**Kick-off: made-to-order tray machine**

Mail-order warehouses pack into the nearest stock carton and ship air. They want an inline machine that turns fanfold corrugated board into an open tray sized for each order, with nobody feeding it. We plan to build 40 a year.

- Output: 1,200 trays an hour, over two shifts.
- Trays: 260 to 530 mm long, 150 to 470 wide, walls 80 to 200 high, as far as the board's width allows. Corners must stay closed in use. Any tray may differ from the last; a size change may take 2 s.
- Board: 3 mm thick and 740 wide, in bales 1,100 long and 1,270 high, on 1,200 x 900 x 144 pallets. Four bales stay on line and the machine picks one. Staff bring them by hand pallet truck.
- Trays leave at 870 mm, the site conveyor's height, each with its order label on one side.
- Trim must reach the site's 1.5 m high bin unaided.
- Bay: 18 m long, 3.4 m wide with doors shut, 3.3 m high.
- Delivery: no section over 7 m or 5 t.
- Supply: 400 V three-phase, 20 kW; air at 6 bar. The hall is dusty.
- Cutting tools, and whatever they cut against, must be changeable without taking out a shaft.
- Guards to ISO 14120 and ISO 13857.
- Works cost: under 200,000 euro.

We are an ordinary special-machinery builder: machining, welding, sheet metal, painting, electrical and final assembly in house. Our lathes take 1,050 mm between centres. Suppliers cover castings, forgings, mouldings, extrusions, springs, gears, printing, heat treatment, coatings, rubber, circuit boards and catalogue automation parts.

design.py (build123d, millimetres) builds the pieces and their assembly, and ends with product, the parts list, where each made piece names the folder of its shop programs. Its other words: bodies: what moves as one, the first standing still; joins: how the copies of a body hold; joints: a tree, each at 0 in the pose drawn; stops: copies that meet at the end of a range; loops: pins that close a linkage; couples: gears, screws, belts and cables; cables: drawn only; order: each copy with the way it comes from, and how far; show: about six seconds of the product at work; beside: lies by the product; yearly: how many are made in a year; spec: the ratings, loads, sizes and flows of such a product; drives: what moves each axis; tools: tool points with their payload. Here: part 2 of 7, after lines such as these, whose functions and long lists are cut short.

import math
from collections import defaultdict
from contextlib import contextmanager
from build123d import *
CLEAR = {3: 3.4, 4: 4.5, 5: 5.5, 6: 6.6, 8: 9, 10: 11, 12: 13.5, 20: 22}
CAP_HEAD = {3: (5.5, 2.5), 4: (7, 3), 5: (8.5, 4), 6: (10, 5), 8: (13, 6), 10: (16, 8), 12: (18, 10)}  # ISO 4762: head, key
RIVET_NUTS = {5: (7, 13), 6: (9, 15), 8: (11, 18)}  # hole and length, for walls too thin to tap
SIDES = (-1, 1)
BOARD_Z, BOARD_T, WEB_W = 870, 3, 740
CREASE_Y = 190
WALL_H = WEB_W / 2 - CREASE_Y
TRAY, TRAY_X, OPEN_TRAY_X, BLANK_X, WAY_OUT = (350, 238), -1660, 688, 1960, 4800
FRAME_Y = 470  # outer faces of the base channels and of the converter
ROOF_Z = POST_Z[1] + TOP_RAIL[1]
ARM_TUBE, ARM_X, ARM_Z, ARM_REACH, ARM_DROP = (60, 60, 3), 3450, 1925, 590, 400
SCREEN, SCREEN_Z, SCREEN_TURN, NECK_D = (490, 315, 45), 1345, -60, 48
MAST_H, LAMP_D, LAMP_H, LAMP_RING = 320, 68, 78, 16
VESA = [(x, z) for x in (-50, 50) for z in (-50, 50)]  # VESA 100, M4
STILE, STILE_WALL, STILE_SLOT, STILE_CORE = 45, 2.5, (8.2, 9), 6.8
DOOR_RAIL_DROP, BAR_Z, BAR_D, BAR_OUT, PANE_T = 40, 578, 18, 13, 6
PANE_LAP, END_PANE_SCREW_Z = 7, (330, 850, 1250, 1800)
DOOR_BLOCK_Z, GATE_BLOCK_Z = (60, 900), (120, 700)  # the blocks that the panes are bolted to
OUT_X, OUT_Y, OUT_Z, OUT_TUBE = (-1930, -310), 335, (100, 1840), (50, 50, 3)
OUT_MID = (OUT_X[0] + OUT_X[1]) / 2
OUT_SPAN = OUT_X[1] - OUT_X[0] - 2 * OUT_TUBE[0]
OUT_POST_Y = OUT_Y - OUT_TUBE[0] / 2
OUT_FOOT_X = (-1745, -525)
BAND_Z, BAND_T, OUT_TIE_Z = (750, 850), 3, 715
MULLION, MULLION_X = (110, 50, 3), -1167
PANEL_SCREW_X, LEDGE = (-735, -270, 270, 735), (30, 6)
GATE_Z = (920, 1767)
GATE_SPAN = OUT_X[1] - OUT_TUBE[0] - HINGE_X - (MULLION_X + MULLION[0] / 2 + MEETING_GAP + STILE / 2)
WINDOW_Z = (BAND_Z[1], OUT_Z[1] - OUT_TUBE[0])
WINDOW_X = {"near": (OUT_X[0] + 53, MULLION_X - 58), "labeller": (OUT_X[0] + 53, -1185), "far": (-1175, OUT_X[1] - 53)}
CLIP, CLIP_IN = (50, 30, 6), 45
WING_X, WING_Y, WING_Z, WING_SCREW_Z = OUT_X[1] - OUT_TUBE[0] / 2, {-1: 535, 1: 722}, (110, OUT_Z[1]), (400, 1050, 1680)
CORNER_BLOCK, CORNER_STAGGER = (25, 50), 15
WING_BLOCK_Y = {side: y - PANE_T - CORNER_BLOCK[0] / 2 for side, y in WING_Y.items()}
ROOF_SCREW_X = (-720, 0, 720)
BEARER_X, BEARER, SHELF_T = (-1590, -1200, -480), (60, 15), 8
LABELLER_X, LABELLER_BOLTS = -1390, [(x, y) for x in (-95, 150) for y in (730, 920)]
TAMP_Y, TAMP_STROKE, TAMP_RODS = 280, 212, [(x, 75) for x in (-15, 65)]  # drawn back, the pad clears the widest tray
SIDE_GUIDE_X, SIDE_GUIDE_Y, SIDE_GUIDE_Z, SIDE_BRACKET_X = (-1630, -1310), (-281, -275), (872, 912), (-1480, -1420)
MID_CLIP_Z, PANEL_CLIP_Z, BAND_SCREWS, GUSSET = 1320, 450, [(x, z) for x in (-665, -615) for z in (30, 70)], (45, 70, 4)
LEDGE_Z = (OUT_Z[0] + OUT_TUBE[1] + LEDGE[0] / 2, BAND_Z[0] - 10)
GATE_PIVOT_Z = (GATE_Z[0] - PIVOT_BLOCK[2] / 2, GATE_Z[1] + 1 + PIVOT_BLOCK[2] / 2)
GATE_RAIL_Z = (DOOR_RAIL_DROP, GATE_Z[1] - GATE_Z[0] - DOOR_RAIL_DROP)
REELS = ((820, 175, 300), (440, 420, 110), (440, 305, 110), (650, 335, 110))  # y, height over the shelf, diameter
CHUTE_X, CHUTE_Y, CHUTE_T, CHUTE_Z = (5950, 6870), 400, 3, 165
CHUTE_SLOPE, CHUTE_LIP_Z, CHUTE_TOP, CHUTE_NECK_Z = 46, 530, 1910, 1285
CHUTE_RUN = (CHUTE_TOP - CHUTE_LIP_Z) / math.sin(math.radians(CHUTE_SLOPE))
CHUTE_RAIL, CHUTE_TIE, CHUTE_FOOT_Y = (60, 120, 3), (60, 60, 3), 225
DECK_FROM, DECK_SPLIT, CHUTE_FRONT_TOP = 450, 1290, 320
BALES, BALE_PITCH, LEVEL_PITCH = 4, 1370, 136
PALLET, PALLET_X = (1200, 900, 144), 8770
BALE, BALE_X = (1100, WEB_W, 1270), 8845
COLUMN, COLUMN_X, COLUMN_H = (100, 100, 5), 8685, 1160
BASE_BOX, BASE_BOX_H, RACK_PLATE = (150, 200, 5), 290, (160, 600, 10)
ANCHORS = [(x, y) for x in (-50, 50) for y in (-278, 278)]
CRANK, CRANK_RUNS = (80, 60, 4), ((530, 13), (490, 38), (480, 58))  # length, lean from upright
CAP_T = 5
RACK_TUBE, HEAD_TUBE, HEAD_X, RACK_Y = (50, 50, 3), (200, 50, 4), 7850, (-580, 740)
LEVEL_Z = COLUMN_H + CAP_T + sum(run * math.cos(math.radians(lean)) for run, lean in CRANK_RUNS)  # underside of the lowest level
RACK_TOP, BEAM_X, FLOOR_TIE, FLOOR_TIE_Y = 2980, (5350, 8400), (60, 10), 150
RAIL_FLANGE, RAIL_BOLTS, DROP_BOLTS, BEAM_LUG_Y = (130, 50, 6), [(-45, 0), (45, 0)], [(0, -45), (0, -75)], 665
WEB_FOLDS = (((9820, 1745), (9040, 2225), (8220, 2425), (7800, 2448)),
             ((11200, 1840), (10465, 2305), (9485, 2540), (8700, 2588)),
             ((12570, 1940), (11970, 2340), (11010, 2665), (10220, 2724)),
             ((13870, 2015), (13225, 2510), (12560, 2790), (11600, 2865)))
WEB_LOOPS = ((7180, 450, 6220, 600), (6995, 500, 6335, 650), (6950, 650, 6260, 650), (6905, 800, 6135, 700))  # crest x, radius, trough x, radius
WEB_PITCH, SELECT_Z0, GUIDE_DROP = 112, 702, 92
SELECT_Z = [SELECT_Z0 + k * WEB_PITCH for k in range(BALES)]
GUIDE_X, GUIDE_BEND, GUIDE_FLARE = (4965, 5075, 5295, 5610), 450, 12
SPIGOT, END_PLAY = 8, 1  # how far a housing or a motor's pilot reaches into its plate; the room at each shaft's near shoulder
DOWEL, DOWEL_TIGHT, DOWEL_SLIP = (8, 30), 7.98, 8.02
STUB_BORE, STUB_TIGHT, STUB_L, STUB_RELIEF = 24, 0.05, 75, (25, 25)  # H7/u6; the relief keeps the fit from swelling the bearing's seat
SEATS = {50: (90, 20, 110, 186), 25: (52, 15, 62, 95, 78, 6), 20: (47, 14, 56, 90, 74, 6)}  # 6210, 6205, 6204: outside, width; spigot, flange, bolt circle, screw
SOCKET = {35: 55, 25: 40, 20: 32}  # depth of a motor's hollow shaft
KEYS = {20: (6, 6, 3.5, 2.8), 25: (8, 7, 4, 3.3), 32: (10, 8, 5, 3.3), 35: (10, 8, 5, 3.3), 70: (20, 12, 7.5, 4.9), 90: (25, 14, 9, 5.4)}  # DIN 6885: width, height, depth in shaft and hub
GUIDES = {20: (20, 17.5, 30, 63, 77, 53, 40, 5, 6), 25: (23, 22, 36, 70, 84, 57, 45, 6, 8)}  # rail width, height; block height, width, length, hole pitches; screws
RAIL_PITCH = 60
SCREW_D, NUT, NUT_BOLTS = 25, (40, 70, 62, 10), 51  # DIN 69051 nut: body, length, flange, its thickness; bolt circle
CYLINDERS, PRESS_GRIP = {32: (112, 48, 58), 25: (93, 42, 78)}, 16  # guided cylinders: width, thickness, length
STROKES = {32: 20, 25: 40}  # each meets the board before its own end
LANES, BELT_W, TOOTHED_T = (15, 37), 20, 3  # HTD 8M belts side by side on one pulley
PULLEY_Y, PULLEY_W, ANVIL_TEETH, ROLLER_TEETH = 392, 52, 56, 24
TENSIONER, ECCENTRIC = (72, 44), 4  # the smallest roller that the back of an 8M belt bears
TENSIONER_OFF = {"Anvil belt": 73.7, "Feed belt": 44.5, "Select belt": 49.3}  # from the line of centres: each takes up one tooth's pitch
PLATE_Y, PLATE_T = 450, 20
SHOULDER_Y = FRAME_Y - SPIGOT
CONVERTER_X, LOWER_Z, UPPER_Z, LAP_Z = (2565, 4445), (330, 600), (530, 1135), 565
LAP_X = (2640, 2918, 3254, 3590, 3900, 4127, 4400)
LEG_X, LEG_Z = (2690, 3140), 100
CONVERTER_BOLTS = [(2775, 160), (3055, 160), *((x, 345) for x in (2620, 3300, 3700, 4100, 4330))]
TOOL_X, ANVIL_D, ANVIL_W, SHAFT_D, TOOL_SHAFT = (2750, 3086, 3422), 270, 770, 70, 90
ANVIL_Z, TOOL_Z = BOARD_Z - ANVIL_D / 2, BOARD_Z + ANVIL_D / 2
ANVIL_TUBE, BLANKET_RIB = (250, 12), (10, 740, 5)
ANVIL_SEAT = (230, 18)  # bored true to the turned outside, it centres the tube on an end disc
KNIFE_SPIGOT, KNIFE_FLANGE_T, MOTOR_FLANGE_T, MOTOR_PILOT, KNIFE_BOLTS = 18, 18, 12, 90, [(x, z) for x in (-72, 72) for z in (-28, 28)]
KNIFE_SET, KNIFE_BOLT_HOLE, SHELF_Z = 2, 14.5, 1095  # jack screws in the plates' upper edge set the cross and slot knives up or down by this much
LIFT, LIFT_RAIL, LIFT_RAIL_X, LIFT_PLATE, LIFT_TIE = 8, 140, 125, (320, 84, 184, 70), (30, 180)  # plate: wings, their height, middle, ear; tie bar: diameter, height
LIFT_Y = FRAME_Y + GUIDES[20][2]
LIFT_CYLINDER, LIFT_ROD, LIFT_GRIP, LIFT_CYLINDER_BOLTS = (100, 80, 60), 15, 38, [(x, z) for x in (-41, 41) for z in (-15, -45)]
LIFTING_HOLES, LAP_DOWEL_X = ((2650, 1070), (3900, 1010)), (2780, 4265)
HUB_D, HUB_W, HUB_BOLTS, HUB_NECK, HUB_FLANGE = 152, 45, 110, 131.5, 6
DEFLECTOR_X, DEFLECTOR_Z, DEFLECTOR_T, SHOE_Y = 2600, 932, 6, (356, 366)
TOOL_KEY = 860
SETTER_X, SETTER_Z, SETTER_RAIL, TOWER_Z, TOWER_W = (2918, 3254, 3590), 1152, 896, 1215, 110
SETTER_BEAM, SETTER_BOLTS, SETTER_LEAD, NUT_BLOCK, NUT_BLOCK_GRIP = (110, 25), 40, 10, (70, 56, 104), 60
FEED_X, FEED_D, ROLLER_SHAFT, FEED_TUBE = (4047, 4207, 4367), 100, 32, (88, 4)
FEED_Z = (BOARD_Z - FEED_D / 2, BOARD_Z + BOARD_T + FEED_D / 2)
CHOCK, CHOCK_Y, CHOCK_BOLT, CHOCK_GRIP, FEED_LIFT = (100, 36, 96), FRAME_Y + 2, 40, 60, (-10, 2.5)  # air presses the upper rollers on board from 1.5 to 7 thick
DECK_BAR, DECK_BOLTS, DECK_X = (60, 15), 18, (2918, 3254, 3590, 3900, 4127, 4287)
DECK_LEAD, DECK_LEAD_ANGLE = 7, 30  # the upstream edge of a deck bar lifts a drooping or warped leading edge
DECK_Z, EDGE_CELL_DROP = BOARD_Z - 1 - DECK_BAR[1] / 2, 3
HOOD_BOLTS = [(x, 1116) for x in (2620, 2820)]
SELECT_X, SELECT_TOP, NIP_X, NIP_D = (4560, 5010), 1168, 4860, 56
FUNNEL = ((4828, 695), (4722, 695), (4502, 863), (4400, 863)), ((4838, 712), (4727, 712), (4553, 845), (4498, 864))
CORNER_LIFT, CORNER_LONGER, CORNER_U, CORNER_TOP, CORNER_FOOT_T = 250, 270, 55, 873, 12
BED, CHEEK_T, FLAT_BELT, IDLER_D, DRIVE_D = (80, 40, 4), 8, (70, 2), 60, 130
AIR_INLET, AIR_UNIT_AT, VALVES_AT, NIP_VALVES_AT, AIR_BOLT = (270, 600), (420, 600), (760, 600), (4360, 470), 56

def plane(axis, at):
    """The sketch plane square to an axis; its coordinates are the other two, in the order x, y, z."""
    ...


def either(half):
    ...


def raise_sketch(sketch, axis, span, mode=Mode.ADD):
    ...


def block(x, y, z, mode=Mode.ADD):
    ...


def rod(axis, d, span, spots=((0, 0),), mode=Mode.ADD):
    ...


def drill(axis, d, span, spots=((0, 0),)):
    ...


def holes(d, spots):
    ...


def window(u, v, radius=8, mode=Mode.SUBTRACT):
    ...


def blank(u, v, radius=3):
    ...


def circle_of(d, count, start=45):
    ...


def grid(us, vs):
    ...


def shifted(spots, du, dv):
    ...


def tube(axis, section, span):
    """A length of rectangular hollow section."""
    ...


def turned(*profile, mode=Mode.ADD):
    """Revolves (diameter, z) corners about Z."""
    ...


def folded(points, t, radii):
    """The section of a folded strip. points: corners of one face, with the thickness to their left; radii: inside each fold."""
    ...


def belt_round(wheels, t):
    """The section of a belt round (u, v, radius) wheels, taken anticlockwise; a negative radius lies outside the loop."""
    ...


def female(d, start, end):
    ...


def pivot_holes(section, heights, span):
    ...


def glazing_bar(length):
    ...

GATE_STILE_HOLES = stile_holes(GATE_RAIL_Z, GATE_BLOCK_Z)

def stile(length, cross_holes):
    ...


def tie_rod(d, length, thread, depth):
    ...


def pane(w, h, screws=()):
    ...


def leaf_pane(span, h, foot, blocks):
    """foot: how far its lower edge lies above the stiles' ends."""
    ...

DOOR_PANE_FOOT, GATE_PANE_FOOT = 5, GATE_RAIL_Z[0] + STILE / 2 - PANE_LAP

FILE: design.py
def mitred_tube(section, length, start, end):
    """A tube along Z whose ends lean about Y by these angles; each cut rises toward +x."""
    with BuildPart() as bar:
        tube("Z", section, (-2 * section[0], length + 2 * section[0]))
        split(bisect_by=Plane((0, 0, 0), z_dir=(-math.tan(math.radians(start)), 0, 1)), keep=Keep.TOP)
        split(bisect_by=Plane((0, 0, length), z_dir=(-math.tan(math.radians(end)), 0, 1)), keep=Keep.BOTTOM)
    return bar.part


def make_screen_arm():
    return mitred_tube(ARM_TUBE, ARM_REACH, 0, 45)


def make_screen_drop():
    return mitred_tube(ARM_TUBE, ARM_DROP, 0, 45)


def make_arm_stay():
    with BuildPart() as stay:
        tube("Z", ARM_TUBE, (-150, 0))
    return stay.part


def make_screen_neck():
    with BuildPart() as neck:
        turned((NECK_D - 6, -20), (NECK_D, -20), (NECK_D, ARM_Z - ARM_DROP - SCREEN_Z), (NECK_D - 6, ARM_Z - ARM_DROP - SCREEN_Z))
    return neck.part


def make_neck_flange():
    with BuildPart() as flange:
        with BuildSketch():
            RectangleRounded(*ARM_TUBE[:2], 4)
            holes(NECK_D + 0.4, [(0, 0)])
        extrude(amount=-CAP_T)
    return flange.part


def make_screen_plate():
    with BuildPart() as plate:
        with BuildSketch(Plane.XZ):
            RectangleRounded(130, 130, 8)
            holes(CLEAR[4], VESA)
        extrude(amount=4)
    return plate.part


def make_screen():
    w, h, depth = SCREEN
    with BuildPart() as case:
        with BuildSketch(Plane.XZ):
            RectangleRounded(w, h, 6)
        extrude(amount=depth)
        block(either(w / 2 - 14), (-depth, 3 - depth), either(h / 2 - 14), Mode.SUBTRACT)
        drill("Y", 4, (-10, 0), VESA)
        rod("Y", 18, (0, 14), [(0, -110)])
    return case.part


def make_screen_glass():
    w, h, depth = SCREEN
    with BuildPart() as glass:
        block(either(w / 2 - 14), (-depth, 3 - depth), either(h / 2 - 14))
    return glass.part


def make_lamp_mast():
    with BuildPart() as mast:
        with BuildSketch():
            blank(either(30), either(55), 10)
            holes(CLEAR[6], grid([0], either(42)))
        extrude(amount=8)
        turned((0, 8), (25, 8), (25, MAST_H - 20), (LAMP_D, MAST_H - 10), (LAMP_D, MAST_H), (0, MAST_H))
    return mast.part


def make_lamp():
    with BuildPart() as lamp:
        rod("Z", LAMP_D, (0, LAMP_H - LAMP_RING))
    return lamp.part


def make_lamp_ring():
    with BuildPart() as ring:
        rod("Z", LAMP_D + 2, (0, LAMP_RING))
    return ring.part


# Outfeed frame

def make_outfeed_post():
    with BuildPart() as upright:
        tube("Z", OUT_TUBE, (0, OUT_Z[1] - OUT_Z[0] - BAND_T))
    return upright.part


def make_outfeed_gate_post():
    with BuildPart() as upright:
        tube("Z", OUT_TUBE, (0, OUT_Z[1] - OUT_Z[0] - BAND_T))
        pivot_holes(OUT_TUBE, [z - OUT_Z[0] for z in GATE_PIVOT_Z], (-OUT_TUBE[0], 0))
    return upright.part


def make_tube_cap():
    with BuildPart() as cap:
        with BuildSketch():
            RectangleRounded(*OUT_TUBE[:2], 1.5 * OUT_TUBE[2])
        extrude(amount=BAND_T)
    return cap.part


def make_outfeed_sill():
    with BuildPart() as rail:
        tube("X", OUT_TUBE, either(OUT_SPAN / 2))
        drill("Z", CLEAR[20], either(OUT_TUBE[1]), grid([x - OUT_MID for x in OUT_FOOT_X], [0]))
    return rail.part


def make_outfeed_top_rail():
    with BuildPart() as rail:
        tube("X", OUT_TUBE, either(OUT_SPAN / 2))
        drill("Z", RIVET_NUTS[5][0], (0, OUT_TUBE[1]), grid(ROOF_SCREW_X, [0]))
    return rail.part


def make_outfeed_tie():
    with BuildPart() as rail:
        tube("Y", OUT_TUBE, either(OUT_Y - OUT_TUBE[0]))
    return rail.part


def make_outfeed_band():
    with BuildPart() as band:
        raise_sketch(folded([(OUT_TUBE[0], BAND_Z[1] - BAND_Z[0]), (0, BAND_Z[1] - BAND_Z[0]), (0, 0)], BAND_T, BAND_T), "X", either(OUT_SPAN / 2))
        drill("Y", 34, (0, BAND_T), [(-720, 55)])
        drill("Y", 60, (0, BAND_T), [(-555, 52)])
        drill("Y", CLEAR[5], (0, BAND_T), BAND_SCREWS)
    return band.part


def make_mullion():
    with BuildPart() as upright:
        tube("Z", MULLION, (0, WINDOW_Z[1] - WINDOW_Z[0]))
        drill("Y", 18, (-MULLION[1], 0), [(0, MID_CLIP_Z - WINDOW_Z[0])])
    return upright.part


def make_gate_apron():
    with BuildPart() as apron:
        with BuildSketch(Plane.XZ):
            blank((0, 270), (0, GATE_Z[0] - BAND_Z[1] - 3), 2)
        extrude(amount=-BAND_T)
    return apron.part


def make_panel_ledge():
    with BuildPart() as ledge:
        block(either(OUT_SPAN / 2), (0, LEDGE[1]), either(LEDGE[0] / 2))
        drill("Y", 5, (0, LEDGE[1]), grid(PANEL_SCREW_X, [0]))
    return ledge.part


def panel_screws():
    return grid(PANEL_SCREW_X, LEDGE_Z) + grid(either(OUT_SPAN / 2 - CLIP[1] / 2), [PANEL_CLIP_Z])


def make_outfeed_panel():
    low = OUT_Z[0] + OUT_TUBE[1]
    with BuildPart() as panel:
        with BuildSketch(Plane.XZ):
            blank(either(OUT_SPAN / 2 - 3), (3, BAND_Z[0] - low - 4))
            for x in OUT_FOOT_X:
                window((x - OUT_MID - 20, x - OUT_MID + 20), (-10, 135), 4)
            holes(CLEAR[5], shifted(panel_screws(), 0, -low))
        extrude(amount=-BAND_T)
    return panel.part


def make_pane_clip():
    with BuildPart() as clip:
        with BuildSketch(Plane.XZ):
            blank(either(CLIP[0] / 2), either(CLIP[1] / 2))
            holes(5, [(0, 0)])
        extrude(amount=CLIP[2] / 2, both=True)
    return clip.part


def mid_clips(which):
    """Halfway up, at each edge of a window that has a post beside it."""
    x0, x1 = WINDOW_X[which]
    return [x0 + CLIP[1] / 2 - 3] * (which != "far") + [x1 - CLIP[1] / 2 + 3] * (which != "labeller")


def window_pane(which):
    x0, x1 = WINDOW_X[which]
    h = WINDOW_Z[1] - WINDOW_Z[0] - 4
    return pane(x1 - x0, h, grid((CLIP_IN, x1 - x0 - CLIP_IN), (CLIP[1] / 2 - 2, h + 2 - CLIP[1] / 2)) + shifted(grid(mid_clips(which), [MID_CLIP_Z]), -x0, -WINDOW_Z[0] - 2))


def make_near_window():
    x0, x1 = (x - WINDOW_X["near"][0] for x in SIDE_BRACKET_X)
    with BuildPart() as sheet:
        add(window_pane("near"))
        with BuildSketch(Plane.XZ):
            blank((x0 - 10, x1 + 10), (-10, SIDE_GUIDE_Z[1] - WINDOW_Z[0] + 6), 6)
        extrude(amount=PANE_T, both=True, mode=Mode.SUBTRACT)
    return sheet.part


def make_far_window():
    return window_pane("far")


def make_labeller_window():
    x = LABELLER_X - WINDOW_X["labeller"][0]
    with BuildPart() as sheet:
        add(window_pane("labeller"))
        with BuildSketch(Plane.XZ):
            blank((x - 60, x + 110), (20, 220), 10)
        extrude(amount=PANE_T, both=True, mode=Mode.SUBTRACT)
    return sheet.part


def make_outfeed_roof():
    length, w = OUT_X[1] - OUT_X[0] - 20, 2 * OUT_Y - 20
    return pane(length, w, shifted(grid(ROOF_SCREW_X, either(OUT_POST_Y)), length / 2, w / 2))


def wing(side):
    """Stands out from the outfeed's last post; with its return pane it shuts the gap to the cabinet."""
    with BuildPart() as sheet:
        with BuildSketch(Plane.YZ):
            blank((side * (OUT_Y + 3), side * WING_Y[side]), WING_Z)
            holes(7, grid((side * (OUT_Y + CLIP[0] / 2), side * WING_BLOCK_Y[side]), WING_SCREW_Z))
        extrude(amount=-PANE_T)
    return sheet.part


def make_near_wing():
    return wing(-1)


def make_far_wing():
    return wing(1)


RETURN_SCREW_X = {-1: -PANE_T - CORNER_BLOCK[0] / 2, 1: -CLIP[0] / 2}


def return_screws(side):
    return grid((WING_X + CORNER_BLOCK[0] / 2, RETURN_SCREW_X[side]), [z + CORNER_STAGGER for z in WING_SCREW_Z])


def return_pane(side):
    with BuildPart() as sheet:
        with BuildSketch(Plane.XZ):
            blank((WING_X + 0.5, -PANE_T - 0.5), WING_Z)
            holes(7, return_screws(side))
        extrude(amount=PANE_T / 2, both=True)
    return sheet.part


def make_near_return_pane():
    return return_pane(-1)


def make_far_return_pane():
    return return_pane(1)


def make_corner_block():
    w, h = CORNER_BLOCK
    with BuildPart() as joiner:
        block(either(w / 2), either(w / 2), ((CORNER_STAGGER - h) / 2, (CORNER_STAGGER + h) / 2))
        drill("X", 5, either(w))
        drill("Y", 5, either(w), [(0, CORNER_STAGGER)])
    return joiner.part


def make_gate_stile():
    return stile(GATE_Z[1] - GATE_Z[0], GATE_STILE_HOLES)


def make_gate_rail():
    with BuildPart() as rail:
        glazing_bar(GATE_SPAN - STILE)
    return rail.part


def make_gate_pane():
    return leaf_pane(GATE_SPAN, GATE_RAIL_Z[1] - GATE_RAIL_Z[0] - STILE + 2 * PANE_LAP, GATE_PANE_FOOT, GATE_BLOCK_Z)


def make_bearer():
    with BuildPart() as bar:
        block(either(BEARER[0] / 2), either(OUT_Y - BAND_T), (-BEARER[1], 0))
    return bar.part


def make_outfeed_deck():
    h = BED[1] - 1
    with BuildPart() as deck:
        raise_sketch(folded([(105, 0), (105, h), (-105, h), (-105, 0)], 2, 2), "X", either(OUT_SPAN / 2 + OUT_TUBE[0]))
    return deck.part


def make_labeller_shelf():
    with BuildPart() as shelf:
        raise_sketch(folded([(190, -90), (190, 0), (-190, 0), (-190, -90)], SHELF_T, 12), "Y", (OUT_Y, 980))
        drill("Z", 8, (-SHELF_T, 0), LABELLER_BOLTS)
    return shelf.part


LABELLER = "print and apply labeller 230 V 250 W, with air tamp cylinder 20 x 212 and tray sensor"


def make_labeller():
    with BuildPart() as unit:
        block((-110, 170), (380, 940), (0, 10))
        block((0, 12), (350, 900), (10, 210))
        with BuildSketch(plane("Y", 680)):
            Polygon((12, 10), (135, 10), (185, 60), (185, 230), (160, 410), (12, 410), align=None)
            fillet(vertices().group_by(Axis.Y)[-1], 15)
        extrude(amount=330)
        block((-40, 90), (TAMP_Y + 15, 350), (120, 195))
        block((-30, 80), (TAMP_Y + 12.5, 600), (55, 95))
        drill("Y", 12.1, (TAMP_Y, 590), TAMP_RODS)
        rod("X", 30, (-60, 40), [(y, z) for y, z, _ in REELS])
        rod("X", 24, (-80, 40), grid((530, 575), [395]))
        drill("Z", CLEAR[8], (0, 10), LABELLER_BOLTS)
    return unit.part


def make_tamp_pad():
    with BuildPart() as pad:
        block((-40, 90), (TAMP_Y, TAMP_Y + 12), (35, 115))
        rod("Y", 12, (TAMP_Y + 12, 585), TAMP_RODS)
    return pad.part


def make_side_guide():
    with BuildPart() as rail:
        block(SIDE_GUIDE_X, SIDE_GUIDE_Y, SIDE_GUIDE_Z)
    return rail.part


def make_side_guide_bracket():
    low, high = SIDE_GUIDE_Z
    with BuildPart() as bracket:
        with BuildSketch() as outline:
            Polygon((-OUT_Y, 790), (-OUT_Y, low), (SIDE_GUIDE_Y[0], low), (SIDE_GUIDE_Y[0], high), (-OUT_Y - 130, high), (-OUT_Y - 130, low + 10), align=None)
            fillet(vertices(), 2)
        flat(outline, "X", 6)
    return bracket.part


def make_corner_gusset():
    w, h, t = GUSSET
    with BuildPart() as gusset:
        with BuildSketch() as outline:
            Polygon((0, 0), (w, 0), (w, 8), (8, h), (0, h), align=None)
        flat(outline, "X", t)
    return gusset.part


def make_band_plate():
    with BuildPart() as plate:  # a tapped pad for the site's label scanner
        with BuildSketch() as outline:
            blank((BAND_SCREWS[0][0] - 10, BAND_SCREWS[-1][0] + 10), (BAND_SCREWS[0][1] - 10, BAND_SCREWS[-1][1] + 10))
            holes(5, BAND_SCREWS)
        raise_sketch(outline.sketch, "Y", (BAND_T, BAND_T + 6))
    return plate.part


def reel(d):
    with BuildPart() as wheel:
        with BuildSketch():
            Circle(d / 2)
            Circle(d / 2 - 12, mode=Mode.SUBTRACT)
            with PolarLocations(d / 4 - 3, 5, 90):
                Rectangle(d / 2 - 6, d / 14)
            Circle(d / 8 + 10)
            Circle(15, mode=Mode.SUBTRACT)
        extrude(amount=5)
    return wheel.part


def make_label_reel():
    return reel(REELS[0][2])


def make_liner_reel():
    return reel(REELS[1][2])


# Chute

def make_chute_side():
    length, slope = CHUTE_X[1] - CHUTE_X[0], math.tan(math.radians(CHUTE_SLOPE))
    top_x, tip_x = (CHUTE_TOP - CHUTE_LIP_Z) / slope, length + (CHUTE_TOP - 55 - CHUTE_NECK_Z) / slope
    with BuildPart() as side:
        with BuildSketch(Plane.XZ):
            Polygon((0, CHUTE_Z), (length, CHUTE_Z), (length, CHUTE_NECK_Z), (tip_x, CHUTE_TOP - 55), (tip_x, CHUTE_TOP), (top_x, CHUTE_TOP), (0, CHUTE_LIP_Z), align=None)
            fillet(vertices(), 4)
        extrude(amount=CHUTE_T / 2, both=True)
    return side.part


def make_chute_rail():
    return mitred_tube(CHUTE_RAIL, CHUTE_RUN + 20, 0, CHUTE_SLOPE - 90)


def make_chute_tie():
    with BuildPart() as tie:
        tube("Y", CHUTE_TIE, either(CHUTE_Y - CHUTE_T))
        drill("Z", CLEAR[20], either(CHUTE_TIE[1]), grid([0], either(CHUTE_FOOT_Y)))
    return tie.part


def chute_sheet(length, half):
    with BuildPart() as sheet:
        with BuildSketch(Plane.YZ):
            blank(either(half), (0, length))
        extrude(amount=CHUTE_T)
    return sheet.part


def make_lower_chute_deck():
    return chute_sheet(DECK_SPLIT + 70 - DECK_FROM, CHUTE_Y - CHUTE_T - CHUTE_RAIL[1])


def make_upper_chute_deck():
    return chute_sheet(CHUTE_RUN - DECK_SPLIT - 30, CHUTE_Y - CHUTE_T - CHUTE_RAIL[1])


def make_chute_front():
    return chute_sheet(CHUTE_FRONT_TOP - CHUTE_Z, CHUTE_Y - CHUTE_T)


def make_chute_back():
    return chute_sheet(CHUTE_NECK_Z - 20 - CHUTE_Z - CHUTE_TIE[1], CHUTE_Y - CHUTE_T)


# Rack

def make_rack_plate():
    with BuildPart() as plate:
        with BuildSketch():
            RectangleRounded(*RACK_PLATE[:2], 6)
            holes(CLEAR[12], ANCHORS)
        extrude(amount=RACK_PLATE[2])
    return plate.part


def column(level):
    with BuildPart() as upright:
        tube("Z", COLUMN, (0, COLUMN_H + level * LEVEL_PITCH - RACK_PLATE[2]))
    return upright.part


def make_first_column():
    return column(0)


def make_second_column():
    return column(1)


def make_third_column():
    return column(2)


def make_fourth_column():
    return column(3)


def tube_lid(section):
    with BuildPart() as lid:
        with BuildSketch():
            RectangleRounded(*section[:2], 1.5 * section[2])
        extrude(amount=CAP_T)
    return lid.part


def make_column_cap():
    return tube_lid(COLUMN)


def make_base_box():
    with BuildPart() as box:
        tube("Z", BASE_BOX, (0, BASE_BOX_H))
        drill("X", RIVET_NUTS[8][0], (0, BASE_BOX[0]), shifted(RAIL_BOLTS, 0, RAIL_FLANGE[1] / 2))
    return box.part


def make_base_box_lid():
    return tube_lid(BASE_BOX)


def crank_cuts(k):
    """Length and end cuts of one run of a cranked post: level at the foot and the head, halving each knee."""
    leans = [lean for _, lean in CRANK_RUNS]
    joints = [0, *((a + b) / 2 for a, b in zip(leans, leans[1:])), 0]
    return CRANK_RUNS[k][0], joints[k] - leans[k], joints[k + 1] - leans[k]


def make_lower_crank():
    return mitred_tube(CRANK, *crank_cuts(0))


def make_middle_crank():
    return mitred_tube(CRANK, *crank_cuts(1))


def make_upper_crank():
    return mitred_tube(CRANK, *crank_cuts(2))


def plain_tube(axis, section, length, *nuts):
    """nuts: the (axis, side, spots) of holes for rivet nuts."""
    with BuildPart() as bar:
        tube(axis, section, (0, length))
        for across, side, spots in nuts:
            drill(across, RIVET_NUTS[8][0], (0, side * max(section)), spots)
    return bar.part


def rack_flange(u, v, bolts):
    with BuildPart() as plate:
        with BuildSketch():
            blank(u, v, 4)
            holes(CLEAR[8], bolts)
        extrude(amount=RAIL_FLANGE[2])
    return plate.part


def make_rail_flange():
    return rack_flange(either(RAIL_FLANGE[0] / 2), either(RAIL_FLANGE[1] / 2), RAIL_BOLTS)


def make_drop_flange():
    return rack_flange(either(RAIL_FLANGE[1] / 2), (DROP_BOLTS[1][1] - 15, RAIL_FLANGE[1] / 2), DROP_BOLTS)


def drop_bolts(foot):
    """Under the rack's highest rail, in a tube that begins at this height."""
    return shifted(DROP_BOLTS, 0, RACK_TOP - RACK_TUBE[1] / 2 - foot)


def make_floor_tie():
    with BuildPart() as strap:  # flat, so that a pallet truck rolls over it
        block((0, BALE_PITCH - RACK_PLATE[0]), either(FLOOR_TIE[0] / 2), (0, FLOOR_TIE[1]))
    return strap.part


def make_head_upright():
    return plain_tube("Z", HEAD_TUBE, RACK_TOP - LEVEL_Z + 15, ("X", 1, drop_bolts(LEVEL_Z - 15)))


def make_head_bar():
    start = RACK_Y[0] + HEAD_TUBE[1]
    return plain_tube("Y", HEAD_TUBE, RACK_Y[1] - start, ("X", 1, shifted(RAIL_BOLTS, -start, 0)), ("Z", 1, shifted(RAIL_BOLTS, 0, BEAM_LUG_Y - start)))


def make_level_bar():
    return plain_tube("Y", RACK_TUBE, RACK_Y[1] - RACK_Y[0], ("X", -1, shifted(RAIL_BOLTS, -RACK_Y[0], 0)))


def level_rail(level):
    return plain_tube("X", RACK_TUBE, level * BALE_PITCH - (HEAD_TUBE[0] + RACK_TUBE[0]) / 2 - 2 * RAIL_FLANGE[2])


def make_second_level_rail():
    return level_rail(1)


def make_third_level_rail():
    return level_rail(2)


def make_long_rack_rail():
    return level_rail(3)


def hanger(level):
    foot, last = LEVEL_Z + level * LEVEL_PITCH, level == BALES - 1
    return plain_tube("Z", RACK_TUBE, RACK_TOP - RACK_TUBE[1] * (not last) - foot, (*(("X", -1) if last else ("Y", 1)), drop_bolts(foot)))


def make_second_hanger():
    return hanger(1)


def make_third_hanger():
    return hanger(2)


def make_fourth_hanger():
    return hanger(3)


def make_overhead_beam():
    return plain_tube("X", RACK_TUBE, BEAM_X[1] - BEAM_X[0])


def make_beam_post():
    return plain_tube("Z", RACK_TUBE, RACK_TOP - RACK_TUBE[1] - ROOF_Z - 20)


def make_beam_post_foot():
    with BuildPart() as foot:
        with BuildSketch():
            blank(either(32), either(60))
            holes(CLEAR[6], grid([0], either(42)))
        extrude(amount=10)
    return foot.part


# Board and pallets

FANFOLD = "corrugated fanfold board 740 x 3, one endless web folded into a bale"


def make_pallet():
    length, w, h = PALLET
    with BuildPart() as pallet:
        for y in (-w / 2 + 50, 0, w / 2 - 50):
            block((0, length), (y - 50, y + 50), (0, 22))
            for x in (0, length / 2 - 85, length - 170):
                block((x, x + 170), (y - 50, y + 50), (22, h - 44))
        for x in (0, length / 2 - 85, length - 170):
            block((x, x + 170), either(w / 2), (h - 44, h - 22))
        for y in range(-2, 3):
            block((0, length), (y * (w - 140) / 4 - 70, y * (w - 140) / 4 + 70), (h - 22, h))
    return pallet.part


def bale(k, tail):
    """A stack of fanfold board, and its web: over the rack, through the loop and the guides to its nip; tail leads on from there."""
    top = PALLET[2] + BALE[2]
    crest_x, crest, trough_x, trough = WEB_LOOPS[k]
    inlet, level = SELECT_Z[k] + GUIDE_DROP, WEB_FOLDS[k][-1][1]
    start = BALE_X + k * BALE_PITCH
    path = [*tail[::-1], (GUIDE_X[1], SELECT_Z[k]), (GUIDE_X[2], inlet), (trough_x, inlet), (crest_x, level), *WEB_FOLDS[k][::-1], (start, top - 10)]
    radii = [375] * (len(tail) - 1) + [GUIDE_BEND, GUIDE_BEND, trough, crest, 2000, 600, 20, 3]
    with BuildPart() as sheet:
        raise_sketch(folded(shifted(path, -start, -top), BOARD_T, radii), "Y", either(WEB_W / 2))
        block((0, BALE[0]), either(WEB_W / 2), (-BALE[2], 0))
    return sheet.part


def make_first_bale():
    return bale(0, [(NIP_X - 30, SELECT_Z[0])])


def make_second_bale():
    return bale(1, [(NIP_X - 30, SELECT_Z[1])])


def make_third_bale():
    return bale(2, [(NIP_X - 30, SELECT_Z[2])])


def make_fourth_bale():
    return bale(3, [(FUNNEL[0][1][0] + 2, SELECT_Z[3]), (FUNNEL[0][2][0] + 1, BOARD_Z), (TOOL_X[2] + 120, BOARD_Z)])


def make_tray():
    with BuildPart() as tray:
        block((0, TRAY[0]), either(CREASE_Y + BOARD_T), (0, TRAY[1]))
        block((BOARD_T, TRAY[0] - BOARD_T), either(CREASE_Y), (BOARD_T, TRAY[1]), Mode.SUBTRACT)
    return tray.part


OPEN_TRAY, FLAT_BLANK = "corrugated tray with its side walls raised and its end walls creased", "cut and creased corrugated blank"


def make_open_tray():
    with BuildPart() as tray:
        block((0, TRAY[0]), either(CREASE_Y + BOARD_T), (0, WALL_H))
        block((0, TRAY[0]), either(CREASE_Y), (BOARD_T, WALL_H), Mode.SUBTRACT)
    return tray.part

def make_end_wall():
    """Reaches toward +X from its crease, with both glue flaps raised."""
    with BuildPart() as wall:
        block((0, WALL_H), either(CREASE_Y - 0.5), (0, BOARD_T))
        for side in SIDES:
            block((1, WALL_H), (side * (CREASE_Y - 0.5 - BOARD_T), side * (CREASE_Y - 0.5)), (BOARD_T, WALL_H - 10))
    return wall.part


def make_blank():
    with BuildPart() as sheet:
        block((0, TRAY[0] + 2 * WALL_H), either(CREASE_Y), (0, BOARD_T))
    return sheet.part


def make_side_wall():
    """Reaches toward +Y from its crease, with a slit before each glue flap."""
    with BuildPart() as wall:
        block(either(TRAY[0] / 2 + WALL_H), (0, WALL_H), (0, BOARD_T))
        for x in either(TRAY[0] / 2):
            block((x - 0.5, x + 0.5), (2, WALL_H), (0, BOARD_T), Mode.SUBTRACT)
    return wall.part


# Bearings, keys and motors

def flat(sketch, axis, t):
    raise_sketch(sketch.sketch, axis, either(t / 2))


def seat_holes(bore, spots, driven=()):
    """The bores and tapped holes for housings; a driven place has holes for the motor's screws between them."""
    *_, spigot, _, bolt_circle, m = SEATS[bore]
    holes(spigot, spots)
    holes(m, [at for u, v in spots for at in shifted(circle_of(bolt_circle, 4), u, v)])
    for u, v in driven:
        holes(CLEAR[m], shifted(circle_of(bolt_circle, 4, 0), u, v))


SMALL_PILOT = SEATS[20][2]


def motor_bolts(x, z):
    """The holes for a small motor's screws, in a plate that lies about y = 0."""
    return [(u, 0, v) for u, v in shifted(circle_of(SEATS[20][4], 4, 0), x, z)]


def housing(bore, play):
    """The origin lies on the plate's outer face."""
    outside, width, spigot, flange, bolt_circle, m = SEATS[bore]
    seat, top = width - SPIGOT, width - 1
    with BuildPart() as cap:
        turned((outside + 1.2, -SPIGOT), (spigot - play - 1.2, -SPIGOT), (spigot - play, 0.6 - SPIGOT), (spigot - play, 0), (flange, 0), (flange, top - 1), (flange - 2, top),
               (bore + 9, top), (bore + 9, seat + 2), (outside - 7, seat + 2), (outside - 7, seat), (outside - 0.02, seat), (outside - 0.02, 0.6 - SPIGOT))
        drill("Z", CLEAR[m], (0, top), circle_of(bolt_circle, 4))
    return cap.part


def make_knife_housing():
    """Its bolt holes leave room to set it. A gearmotor's pilot fits the recess in its face."""
    outside, width, spigot, flange = SEATS[50]
    low, seat, top, pilot = -KNIFE_SPIGOT, width - KNIFE_SPIGOT, KNIFE_FLANGE_T, MOTOR_PILOT
    with BuildPart() as cap:
        turned((outside + 1.2, low), (spigot - 1.26, low), (spigot - 0.06, low + 0.6), (spigot - 0.06, 0), (flange, 0), (flange, top - 1), (flange - 2, top),
               (pilot + 1.2, top), (pilot, top - 0.6), (pilot, top - SPIGOT - 0.5), (59, top - SPIGOT - 0.5), (59, seat + 2), (outside - 7, seat + 2), (outside - 7, seat),
               (outside - 0.02, seat), (outside - 0.02, low + 0.6))
        drill("Z", KNIFE_BOLT_HOLE, (0, top), KNIFE_BOLTS)
    return cap.part


def make_feed_housing():
    return housing(25, 0.06)


def make_small_housing():
    return housing(20, 0.3)


def make_ring(bore, outer, balls=0):
    """balls: how far the row of balls, drawn as a ridge, reaches into the outer ring."""
    outside, width = SEATS[bore][:2]
    race, play = round(bore + 0.32 * (outside - bore), 1), 0.05 * outer
    with BuildPart() as ring:
        rod("Z", outside if outer else race, (0, width))
        drill("Z", race + 0.5 if outer else bore, (0, width))
        if balls:
            turned(*((d, z) for d, z in ((race, 4 - play), (race + balls + 2 * play, 4 - play), (race + balls + 2 * play, width - 4 + play), (race, width - 4 + play))), mode=Mode.SUBTRACT if outer else Mode.ADD)
    return ring.part


def make_key(d, length):
    """Lies along Z, with its underside at x = 0."""
    w, h, *_ = KEYS[d]
    with BuildPart() as key:
        with BuildSketch(plane("X", 0)):
            SlotOverall(length, w, rotation=90)
        extrude(amount=h)
    return key.part


def keyseat(d, middle, length):
    w, _, depth, _ = KEYS[d]
    with BuildSketch() as pocket:
        with Locations((0, middle)):
            SlotOverall(length, w, rotation=90)
    raise_sketch(pocket.sketch, "X", (d / 2 - depth, d / 2 + 1), Mode.SUBTRACT)


def keyway(d, span, coat=0):
    w, _, _, depth = KEYS[d]
    block((0, d / 2 + depth), either((w + coat) / 2 + 0.03), span, Mode.SUBTRACT)


def drive_key(bore, shoulder):
    """Middle and length of the key in a motor's hollow shaft."""
    return shoulder + SOCKET[bore] / 2, {35: 45, 25: 32, 20: 25}[bore]


def pulley_key():
    return PULLEY_Y + PULLEY_W / 2, 45


def shaft_end(d, bore, shoulder, driven=False):
    """The (diameter, z) corners of a journal or of a motor's stub, from its end inward."""
    collar, neck = bore + 7, 3 if bore == 50 else 14
    journal, length = (bore - 0.02, SOCKET[bore] - 1) if driven else (bore + 0.01, SEATS[bore][1] + 1)
    steps = [(collar, shoulder), (collar, shoulder - neck), (d - 2, shoulder - neck), (d, shoulder - neck - 1)] if collar < d else [(d - 1, shoulder), (d, shoulder - 0.5)]
    return [(0, shoulder + length), (journal - 2, shoulder + length), (journal, shoulder + length - 1), (journal, shoulder), *steps]


def near_end(d, bore, shoulder):
    (_, tip), *corners = shaft_end(d, bore, shoulder)
    return [(0, -tip), *((dia, END_PLAY * (z <= shoulder) - z) for dia, z in corners)]


def shaft(d, bore, shoulder, driven=False, seats=()):
    """Lies along Z between two shoulders; a driven shaft reaches into its motor at +Z."""
    with BuildPart() as bar:
        turned(*near_end(d, bore, shoulder), *shaft_end(d, bore, shoulder, driven)[::-1])
        if driven:
            keyseat(bore, *drive_key(bore, shoulder))
        for seat in seats:
            keyseat(d, *seat)
    return bar.part


def socket_y(face):
    """Where a tool motor's hollow shaft begins, outside a knife housing on this face."""
    return face + KNIFE_FLANGE_T - SPIGOT


def knife_shaft(d, face, seat):
    """Runs in a bearing at each end; its stub only takes the motor's torque."""
    stub = shaft_end(50, 35, socket_y(face), True)[:5]
    _, (lead, tip), *journal = shaft_end(d, 50, face - KNIFE_SPIGOT)
    with BuildPart() as bar:
        turned(*near_end(d, 50, face - KNIFE_SPIGOT), *[*stub, (stub[-1][0], tip), (lead, tip), *journal][::-1])
        keyseat(35, *drive_key(35, socket_y(face)))
        keyseat(d, *seat)
    return bar.part


def shaft_tip(face):
    return face - KNIFE_SPIGOT + SEATS[50][1] + 1


def stub_shaft(d, face, seat):
    """Runs in a bearing at each end, and is reamed at +Z for a drive stub."""
    with BuildPart() as bar:
        add(shaft(d, 50, face - KNIFE_SPIGOT, False, [seat]))
        for bore, depth in ((STUB_BORE, STUB_L + 5), STUB_RELIEF):
            drill("Z", bore, (shaft_tip(face) - depth, shaft_tip(face)))
    return bar.part


STUB_SHANK, STUB_NECK = STUB_BORE + STUB_TIGHT, (STUB_BORE + 0.4, STUB_RELIEF[1] - 1)  # the neck stays as turned


def drive_stub(ground):
    (neck, free), shoulder = STUB_NECK, socket_y(0) - shaft_tip(0)
    head = shaft_end(50, 35, shoulder, True)[:5]
    shank = [(STUB_SHANK, 1 - STUB_L), (STUB_SHANK, -free), (neck, -free)] if ground else [(neck, (neck - STUB_SHANK) / 2 + 1 - STUB_L)]
    with BuildPart() as stub:
        turned((0, -STUB_L), (STUB_SHANK - 2, -STUB_L), *shank, (neck, 0), (head[-1][0], 0), *head[::-1])
        keyseat(35, *drive_key(35, shoulder))
    return stub.part


def make_drive_stub():
    """Its ground shank is pressed into a shaft's end, up to the shoulder at z = 0."""
    return drive_stub(ground=True)


def motor_case(bore, gear_length, square, length):
    """The origin lies on the plate's outer face; the plugs look down."""
    spigot, flange, bolt_circle, m = SEATS[bore][2:] if bore in SEATS else (MOTOR_PILOT, 130, None, None)
    top, wide = gear_length + length, SEATS[50][3]
    rim = [(wide, 0), (wide, MOTOR_FLANGE_T), (flange - 12, MOTOR_FLANGE_T)] if bore == 35 else [(flange, 0), (flange, 22), (flange - 12, 28)]
    with BuildPart() as case:
        turned((0, -SPIGOT), (spigot - 1.5, -SPIGOT), (spigot - 0.1, 0.7 - SPIGOT), (spigot - 0.1, 0), *rim, (flange - 12, gear_length), (0, gear_length))
        with BuildSketch(plane("Z", gear_length)):
            Rectangle(square, square)
            chamfer(vertices(), square / 9)
        extrude(amount=length)
        rod("Y", 22, (-square / 2 - 18, 0), grid([0], (top - 20, top - 50)))
        drill("Z", bore + 14.1, (-SPIGOT, SOCKET[bore] + 4 - SPIGOT))
        if bore == 35:
            drill("Z", KNIFE_BOLT_HOLE, (0, MOTOR_FLANGE_T), KNIFE_BOLTS)
        else:
            drill("Z", m, (0, 18), circle_of(bolt_circle, 4, 0))
    return case.part


def motor_holes(bore):
    return [female(SEATS[bore][5], (x, y, 0), (x, y, 18)) for x, y in circle_of(SEATS[bore][4], 4, 0)]


TOOL_MOTOR = "servo gearmotor 2.5 kW 400 V, 10:1, brake, absolute encoder, keyed hollow shaft 35 with clamp ring"
FEED_MOTOR = "servo gearmotor 2 kW 400 V, 7:1, absolute encoder, keyed hollow shaft 25 with clamp ring"
BELT_MOTOR = "servo gearmotor 750 W 400 V, 5:1, absolute encoder, keyed hollow shaft 20 with clamp ring"
FOLD_MOTOR = "servo gearmotor 400 W 400 V, 20:1, absolute encoder, keyed hollow shaft 20 with clamp ring"
SETTER_MOTOR = "servo motor 400 W 400 V with thrust bearing flange, absolute encoder, keyed hollow shaft 20 with clamp ring"
SETTER_RATING = 720, 2160, 500  # on the ball screw: rated and peak force, speed
MOTORS = {"Tool": (35, 150, 130, 250), "Feed": (25, 110, 100, 210), "Belt": (20, 85, 80, 140), "Fold": (20, 65, 60, 95), "Setter": (20, 40, 60, 120)}  # bore, gearbox length, motor's side and length


def make_motor(kind):
    return motor_case(*MOTORS[kind])


def make_output(bore):
    floor = SOCKET[bore] - SPIGOT
    with BuildPart() as sleeve:
        turned((bore + 1, -SPIGOT), (bore + 14, -SPIGOT), (bore + 14, floor + 3.9), (0, floor + 3.9), (0, floor), (bore, floor), (bore, 0.5 - SPIGOT))
        keyway(bore, (-SPIGOT, floor))
    return sleeve.part


def pitch_d(teeth):
    return teeth * 8 / math.pi


def make_pulley(teeth, bore):
    d = pitch_d(teeth) - 1.4
    with BuildPart() as pulley:
        turned((bore + 0.04, 0), (d + 6, 0), (d + 6, 3), (d, 3), (d, PULLEY_W - 3), (d + 6, PULLEY_W - 3), (d + 6, PULLEY_W), (bore + 0.04, PULLEY_W))
        keyway(bore, (0, PULLEY_W))
        drill("Y", 8, (0, d), [(0, PULLEY_W / 2)])
    return pulley.part


def make_toothed_belt(name, teeth, centres):
    r = pitch_d(teeth) / 2 - 0.65
    with BuildPart() as belt:
        raise_sketch(belt_round([(0, 0, r), (centres / 2, -TENSIONER_OFF[name], -TENSIONER[0] / 2), (centres, 0, r)], TOOTHED_T), "Y", either(BELT_W / 2))
    return belt.part


BELT_TENSIONER = "eccentric belt tensioner, roller 72 x 44 on sealed bearings, tapped M8"


def make_tensioner_hub():
    """The origin lies on the plate's inner face."""
    end = -10 - TENSIONER[1]
    with BuildPart() as hub:
        turned((0, 0), (26, 0), (26, -9.9), (18, -9.9), (18, end - 0.1), (24, end - 0.1), (24, end - 3), (0, end - 3))
        drill("Z", 8, (-20, 0), [(ECCENTRIC, 0)])
    return hub.part


def make_tensioner_roller():
    with BuildPart() as shell:
        turned((18.1, -10), (TENSIONER[0], -10), (TENSIONER[0], -10 - TENSIONER[1]), (18.1, -10 - TENSIONER[1]))
    return shell.part


def tensioner_bolts(belt, spots):
    """Where the screw of each span's tensioner passes the far plate."""
    return [spot(belt_place(a, b) * Pos(math.dist(a, b) / 2 - ECCENTRIC, 0, -TENSIONER_OFF[belt]), 0, 0, 0)[::2] for a, b in zip(spots, spots[1:])]


def belt_place(a, b):
    """A level belt has its tensioner below, an upright one downstream."""
    return Pos(b[0], 0, b[1]) * Rot(Y=90) if b[1] > a[1] else Pos(a[0], 0, a[1])


def rail_holes(length):
    count = int((length - 20) // RAIL_PITCH)
    return [(0, (k - count / 2) * RAIL_PITCH) for k in range(count + 1)]


def make_rail(size, length):
    w, h, *_, m, _ = GUIDES[size]
    with BuildPart() as rail:
        block(either(w / 2), either(length / 2), (0, h))
        for side in SIDES:
            block((side * (w / 2 - 2), side * w), either(length / 2), (h - 11, h - 5), Mode.SUBTRACT)
        drill("Z", CLEAR[m], (0, h), rail_holes(length))
        drill("Z", CAP_HEAD[m][0] + 1, (h - m - 2.5, h), rail_holes(length))
    return rail.part


def block_bolts(size):
    return grid(either(GUIDES[size][5] / 2), either(GUIDES[size][6] / 2))


def block_holes(size):
    return [female(GUIDES[size][8], (x, y, GUIDES[size][2]), (x, y, GUIDES[size][2] - 14)) for x, y in block_bolts(size)]


def make_guide_block(size):
    w, h, top, width, length, *_, m = GUIDES[size]
    with BuildPart() as runner:
        block(either(w + 1), either(length / 2), (5, top - 1))
        block(either(width / 2), either(length / 2 - 12), (top - 14, top))
        block(either(w / 2 + 0.05), either(length), (0, h + 0.05), Mode.SUBTRACT)
        for side in SIDES:
            block((side * (w / 2 - 1.95), side * (w / 2 + 1)), either(length / 2), (h - 10.95, h - 5.05))
        drill("Z", m, (top - 14, top), block_bolts(size))
    return runner.part


SETTER_SET = "ball screw 25 x 10, right and left hand, ends machined, two flange nuts"


def make_ball_screw():
    return shaft(SCREW_D, 20, SHOULDER_Y, True)


def make_ball_nut():
    body, length, flange, t = NUT
    with BuildPart() as nut:
        turned((SCREW_D + 0.1, -t), (flange, -t), (flange, 0), (body - 0.05, 0), (body - 0.05, length - t - 1), (body - 2, length - t), (SCREW_D + 0.1, length - t))
        drill("Z", CLEAR[6], (-t, 0), circle_of(NUT_BOLTS, 4))
    return nut.part


def cylinder_bolts(bore, longer=0):
    return grid(either(bore / 2 + 4), sorted({CYLINDERS[bore][2] / 2 + more for more in (0, longer)}))


def cylinder_rods(bore):
    return grid(either(CYLINDERS[bore][0] / 2 - 17), [0])


NIP_CYLINDER, PRESS_CYLINDER = (f"guided air cylinder {bore} x {stroke} with two reed switches" for bore, stroke in STROKES.items())


CORNER_CYLINDER = f"guided air cylinder 32 x {CORNER_LIFT} with cushions and two reed switches"


def make_cylinder(bore, longer=0, stroke=None):
    """The rods leave at z = 0 toward -Z."""
    (w, t, length), stroke = CYLINDERS[bore], stroke or STROKES[bore]
    with BuildPart() as body:
        block(either(w / 2), either(t / 2), (0, length + longer))
        drill("Z", 16.1, (0, length + longer - 4), cylinder_rods(bore))
        drill("Z", 12.1, (0, 10))
        drill("Z", bore - 4, (10, 18 + stroke))
        drill("Y", CLEAR[6], either(t), cylinder_bolts(bore, longer))
        if bore == 25:
            drill("Y", 11, (PRESS_GRIP - t / 2, t), cylinder_bolts(bore))
    return body.part


def slide_bolts(bore):
    return grid(either(bore / 2 + 4) + either(CHOCK_BOLT) * (bore == 32), [0])


def slide_holes(bore):
    return [female(6, (x, y, -12), (x, y, -2)) for x, y in slide_bolts(bore)]


def make_piston(bore, longer=0, stroke=None):
    (w, t, length), stroke = CYLINDERS[bore], stroke or STROKES[bore]
    with BuildPart() as slide:
        block(either(w / 2 - 1), either(t / 2 - 2), (-12, -2))
        rod("Z", 16, (-2, length + longer - 6), cylinder_rods(bore))
        rod("Z", 12, (-2, 10 + stroke))
        rod("Z", bore - 4.1, (10 + stroke, 18 + stroke))
        drill("Z", 6, (-12, -2), slide_bolts(bore))
    return slide.part


BLOCK_CYLINDER = "block air cylinder 63 x 10 with stroke-setting screw and two reed switches"


def make_lift_cylinder():
    """The rod leaves at z = 0 toward +Z. The screw below sets how deep the length tools bite."""
    w, t, length = LIFT_CYLINDER
    with BuildPart() as body:
        block(either(w / 2), either(t / 2), (-length, 0))
        rod("Z", 30, (-length - 20, -length))
        drill("Z", 20.1, (-17, 0))
        drill("Z", 63, (-32 - LIFT, -17))
        drill("Y", CLEAR[8], either(t), LIFT_CYLINDER_BOLTS)
        drill("Y", 14, (LIFT_GRIP - t / 2, t), LIFT_CYLINDER_BOLTS)
    return body.part


def make_lift_piston():
    with BuildPart() as piston:
        turned((0, -32 - LIFT), (62.9, -32 - LIFT), (62.9, -17 - LIFT), (20, -17 - LIFT), (20, LIFT_ROD), (12, LIFT_ROD), (12, LIFT_ROD + 18), (0, LIFT_ROD + 18))
    return piston.part


def axle_holes(length):
    return [female(6, (0, 0, end * length / 2), (0, 0, end * (length / 2 - 18))) for end in SIDES]


IDLER, PRESSURE_ROLLER = "belt idler 60 x 76, sealed bearings, axle tapped M6", "urethane pressure roller 32 x 156, sealed bearings, axle tapped M6"


def make_axle(length):
    with BuildPart() as axle:
        add(tie_rod(12, length, 6, 18))
        rod("Z", 18, either(length / 2 - 20))
    return axle.part


def make_shell(d, length):
    with BuildPart() as shell:
        rod("Z", d, either(length / 2 - 2))
        drill("Z", 12.1, either(length))
        drill("Z", 18.1, either(length / 2 - 19.9))
    return shell.part


# Converter

def make_lower_plate():
    (x0, x1), (low, high) = CONVERTER_X, LOWER_Z
    with BuildPart() as plate:
        with BuildSketch() as outline:
            Polygon((x0, low), (LEG_X[0] + 70, low), (LEG_X[0], LEG_Z), (LEG_X[1], LEG_Z), (LEG_X[1] - 70, low), (x1, low), (x1, high), (x0, high), align=None)
            fillet(vertices(), 12)
            window((2830, 3000), (150, 310), 15)
            with Locations(*grid((2860, 3190, 3520, 3830, 4160), [450])):
                SlotOverall(225, 75, mode=Mode.SUBTRACT)
            holes(CLEAR[10], CONVERTER_BOLTS + grid(LAP_X, [LAP_Z]))
            holes(6, shifted(grid(either(AIR_BOLT), [0]), *NIP_VALVES_AT))
            holes(DOWEL_TIGHT, grid(LAP_DOWEL_X, [LAP_Z]))
        flat(outline, "Y", PLATE_T)
    return plate.part


LIFT_CYLINDER_Z = TOOL_Z - LIFT_PLATE[2] / 2 - LIFT_ROD
FEED_CYLINDER_Z = FEED_Z[1] + CHOCK[2] / 2 + 12 - FEED_LIFT[0]
DEFLECTOR_CYLINDER_Z = DEFLECTOR_Z + DEFLECTOR_T + 12


def upper_plate(driven):
    (x0, x1), (low, high) = CONVERTER_X, UPPER_Z
    towers = [corner for x in SETTER_X[::-1] for corner in ((x + TOWER_W / 2, SHELF_Z), (x + TOWER_W / 2, TOWER_Z), (x - TOWER_W / 2, TOWER_Z), (x - TOWER_W / 2, SHELF_Z))]
    notch = shifted(((25, high), (25, SHELF_Z), (-25, SHELF_Z), (-25, high)), TOOL_X[0], 0)
    anvils, feeds, knives = grid(TOOL_X, [ANVIL_Z]), grid(FEED_X, FEED_Z[:1]), grid(TOOL_X[:2], [TOOL_Z])
    *_, spigot, _, bolt_circle, m = SEATS[20]
    with BuildPart() as plate:
        with BuildSketch() as outline:
            Polygon((x0, low), (x1, low), (x1, 1060), (3700, 1060), *towers[:-1], (towers[-1][0], high), *notch, (x0, high), align=None)
            fillet(vertices(), 6)
            for x in FEED_X:
                window((x - 40, x + 40), (620, 740), 10)
                holes(60, [(x, FEED_Z[1] + 4)])
                holes(6, shifted(cylinder_bolts(32), x, FEED_CYLINDER_Z))
            window((3680, 3920), (640, 800), 15)
            with Locations(*grid(TOOL_X[:2], [BOARD_Z - 15])):  # sight holes for setting the tools
                SlotOverall(130, 40, mode=Mode.SUBTRACT)
            for x in SETTER_X:
                holes(spigot + 0.4 * driven, [(x, SETTER_Z)])
                window((x - 13, x + 13), (SETTER_Z, TOWER_Z + 10), 1)
                holes(CLEAR[m] if driven else m, shifted(circle_of(bolt_circle, 4, 180)[:3] if driven else circle_of(bolt_circle, 4), x, SETTER_Z))
            with Locations(*knives):
                SlotOverall(SEATS[50][2] + 0.3 + 2 * KNIFE_SET, SEATS[50][2] + 0.3, rotation=90, mode=Mode.SUBTRACT)
            holes(10, [at for x, z in knives + anvils for at in shifted(KNIFE_BOLTS, x, z)])
            holes(SEATS[50][2], anvils)
            if driven:
                holes(CLEAR[8], tensioner_bolts("Anvil belt", anvils) + tensioner_bolts("Feed belt", feeds))
            seat_holes(25, feeds, feeds[1:2] * driven)
            holes(TOOL_SHAFT + 14, [(TOOL_X[2], TOOL_Z + LIFT / 2)])
            holes(5, [(TOOL_X[2] + x, TOOL_Z + z) for x in either(LIFT_RAIL_X) for _, z in rail_holes(LIFT_RAIL)])
            holes(8, shifted(LIFT_CYLINDER_BOLTS, TOOL_X[2], LIFT_CYLINDER_Z))
            holes(6, HOOD_BOLTS + shifted(cylinder_bolts(25), DEFLECTOR_X, DEFLECTOR_CYLINDER_Z))
            holes(10, grid(LAP_X, [LAP_Z]))
            holes(CLEAR[8], [(x + dx, DECK_Z) for x in DECK_X for dx in either(DECK_BOLTS)])
            holes(DOWEL_SLIP, grid(DECK_X, [DECK_Z]) + grid(LAP_DOWEL_X, [LAP_Z]))
            holes(30, LIFTING_HOLES)
        flat(outline, "Y", PLATE_T)
        drill("Z", 8, (TOWER_Z - 22, TOWER_Z), [(x + dx, 0) for x in SETTER_X for dx in either(SETTER_BOLTS)])
        drill("Z", 10, (TOOL_Z, SHELF_Z), grid(TOOL_X[:2], [0]))
    return plate.part


def make_near_upper_plate():
    return upper_plate(False)


def make_far_upper_plate():
    return upper_plate(True)


def cross_bar(width):
    block(either(width / 2), either(PLATE_Y), either(DECK_BAR[1] / 2))
    for side in SIDES:
        drill("Y", 8, (side * PLATE_Y, side * (PLATE_Y - 24)), grid(either(DECK_BOLTS), [0]))


def make_deck_bar():
    with BuildPart() as bar:
        cross_bar(DECK_BAR[0])
        x, z = DECK_BAR[0] / 2, DECK_BAR[1] / 2
        with BuildSketch() as lead_in:
            Polygon((x, z - DECK_LEAD), (x, z), (x - DECK_LEAD / math.tan(math.radians(DECK_LEAD_ANGLE)), z), align=None)
        raise_sketch(lead_in.sketch, "Y", either(PLATE_Y), Mode.SUBTRACT)
        for side in SIDES:
            drill("Y", DOWEL_TIGHT, (side * PLATE_Y, side * (PLATE_Y - DOWEL[1] / 2 - 3)))
        drill("X", 4, (-DECK_BAR[0] / 2, 12 - DECK_BAR[0] / 2), grid(either(12), [-EDGE_CELL_DROP]))
    return bar.part


def make_tool_shaft():
    return knife_shaft(TOOL_SHAFT, FRAME_Y, (0, TOOL_KEY))


def make_length_shaft():
    return stub_shaft(TOOL_SHAFT, LIFT_Y + PLATE_T, (0, TOOL_KEY))


def make_lift_plate():
    """Carries the length tools' shaft on two runner blocks; its origin lies on that shaft."""
    wings, h, middle, ear = LIFT_PLATE
    half = [(middle / 2, -middle / 2), (middle / 2, -h / 2), (wings / 2, -h / 2), (wings / 2, h / 2), (middle / 2, h / 2), (middle / 2, middle / 2), (ear / 2, middle / 2 + 20), (ear / 2, LIFT_TIE[1] + 20)]
    with BuildPart() as plate:
        with BuildSketch() as outline:
            Polygon(*half, *[(-x, z) for x, z in half[::-1]], align=None)
            fillet(vertices(), 6)
            holes(SEATS[50][2], [(0, 0)])
            holes(10, KNIFE_BOLTS)
            holes(CLEAR[6], [at for x in either(LIFT_RAIL_X) for at in shifted(block_bolts(20), x, 0)])
            holes(CLEAR[10], [(0, LIFT_TIE[1])])
        flat(outline, "Y", PLATE_T)
        drill("Z", 12, (-middle / 2, 24 - middle / 2))
    return plate.part


def make_lift_tie():
    return tie_rod(LIFT_TIE[0], 2 * LIFT_Y, 10, 28)


def make_anvil_shaft():
    return stub_shaft(SHAFT_D, FRAME_Y, pulley_key())


def sleeve(d, bore, length):
    with BuildPart() as shell:
        rod("Z", d, either(length / 2))
        drill("Z", bore, either(length))
    return shell.part


def blanket_groove(w, length, mode):
    with BuildSketch() as groove:
        SlotOverall(length, w, rotation=90)
    raise_sketch(groove.sketch, "X", (ANVIL_TUBE[0] / 2 - BLANKET_RIB[2] + 0.2 * (mode == Mode.ADD), ANVIL_TUBE[0] / 2 + 1), mode)


def make_anvil_tube():
    with BuildPart() as shell:
        add(sleeve(ANVIL_TUBE[0], ANVIL_TUBE[0] - 2 * ANVIL_TUBE[1], ANVIL_W))
        for side in SIDES:
            drill("Z", ANVIL_SEAT[0], (side * ANVIL_W / 2, side * (ANVIL_W / 2 - ANVIL_SEAT[1])))
        blanket_groove(*BLANKET_RIB[:2], Mode.SUBTRACT)
    return shell.part


def make_anvil_cover():
    """Wrapped round its tube in the machine; both ends lock in the tube's groove, and are prised out to change it."""
    with BuildPart() as blanket:
        add(sleeve(ANVIL_D, ANVIL_TUBE[0] - 0.2, ANVIL_W))
        blanket_groove(BLANKET_RIB[0], BLANKET_RIB[1] - 4, Mode.ADD)
        block((0, ANVIL_D), either(0.1), either(ANVIL_W), Mode.SUBTRACT)
    return blanket.part


def make_anvil_disc():
    return sleeve(ANVIL_SEAT[0] - 0.3, SHAFT_D + 0.3, 12)


def make_cover(d, core):
    return sleeve(d, core + 0.06, ANVIL_W)


def hub_bolts():
    return circle_of(HUB_BOLTS, 4)
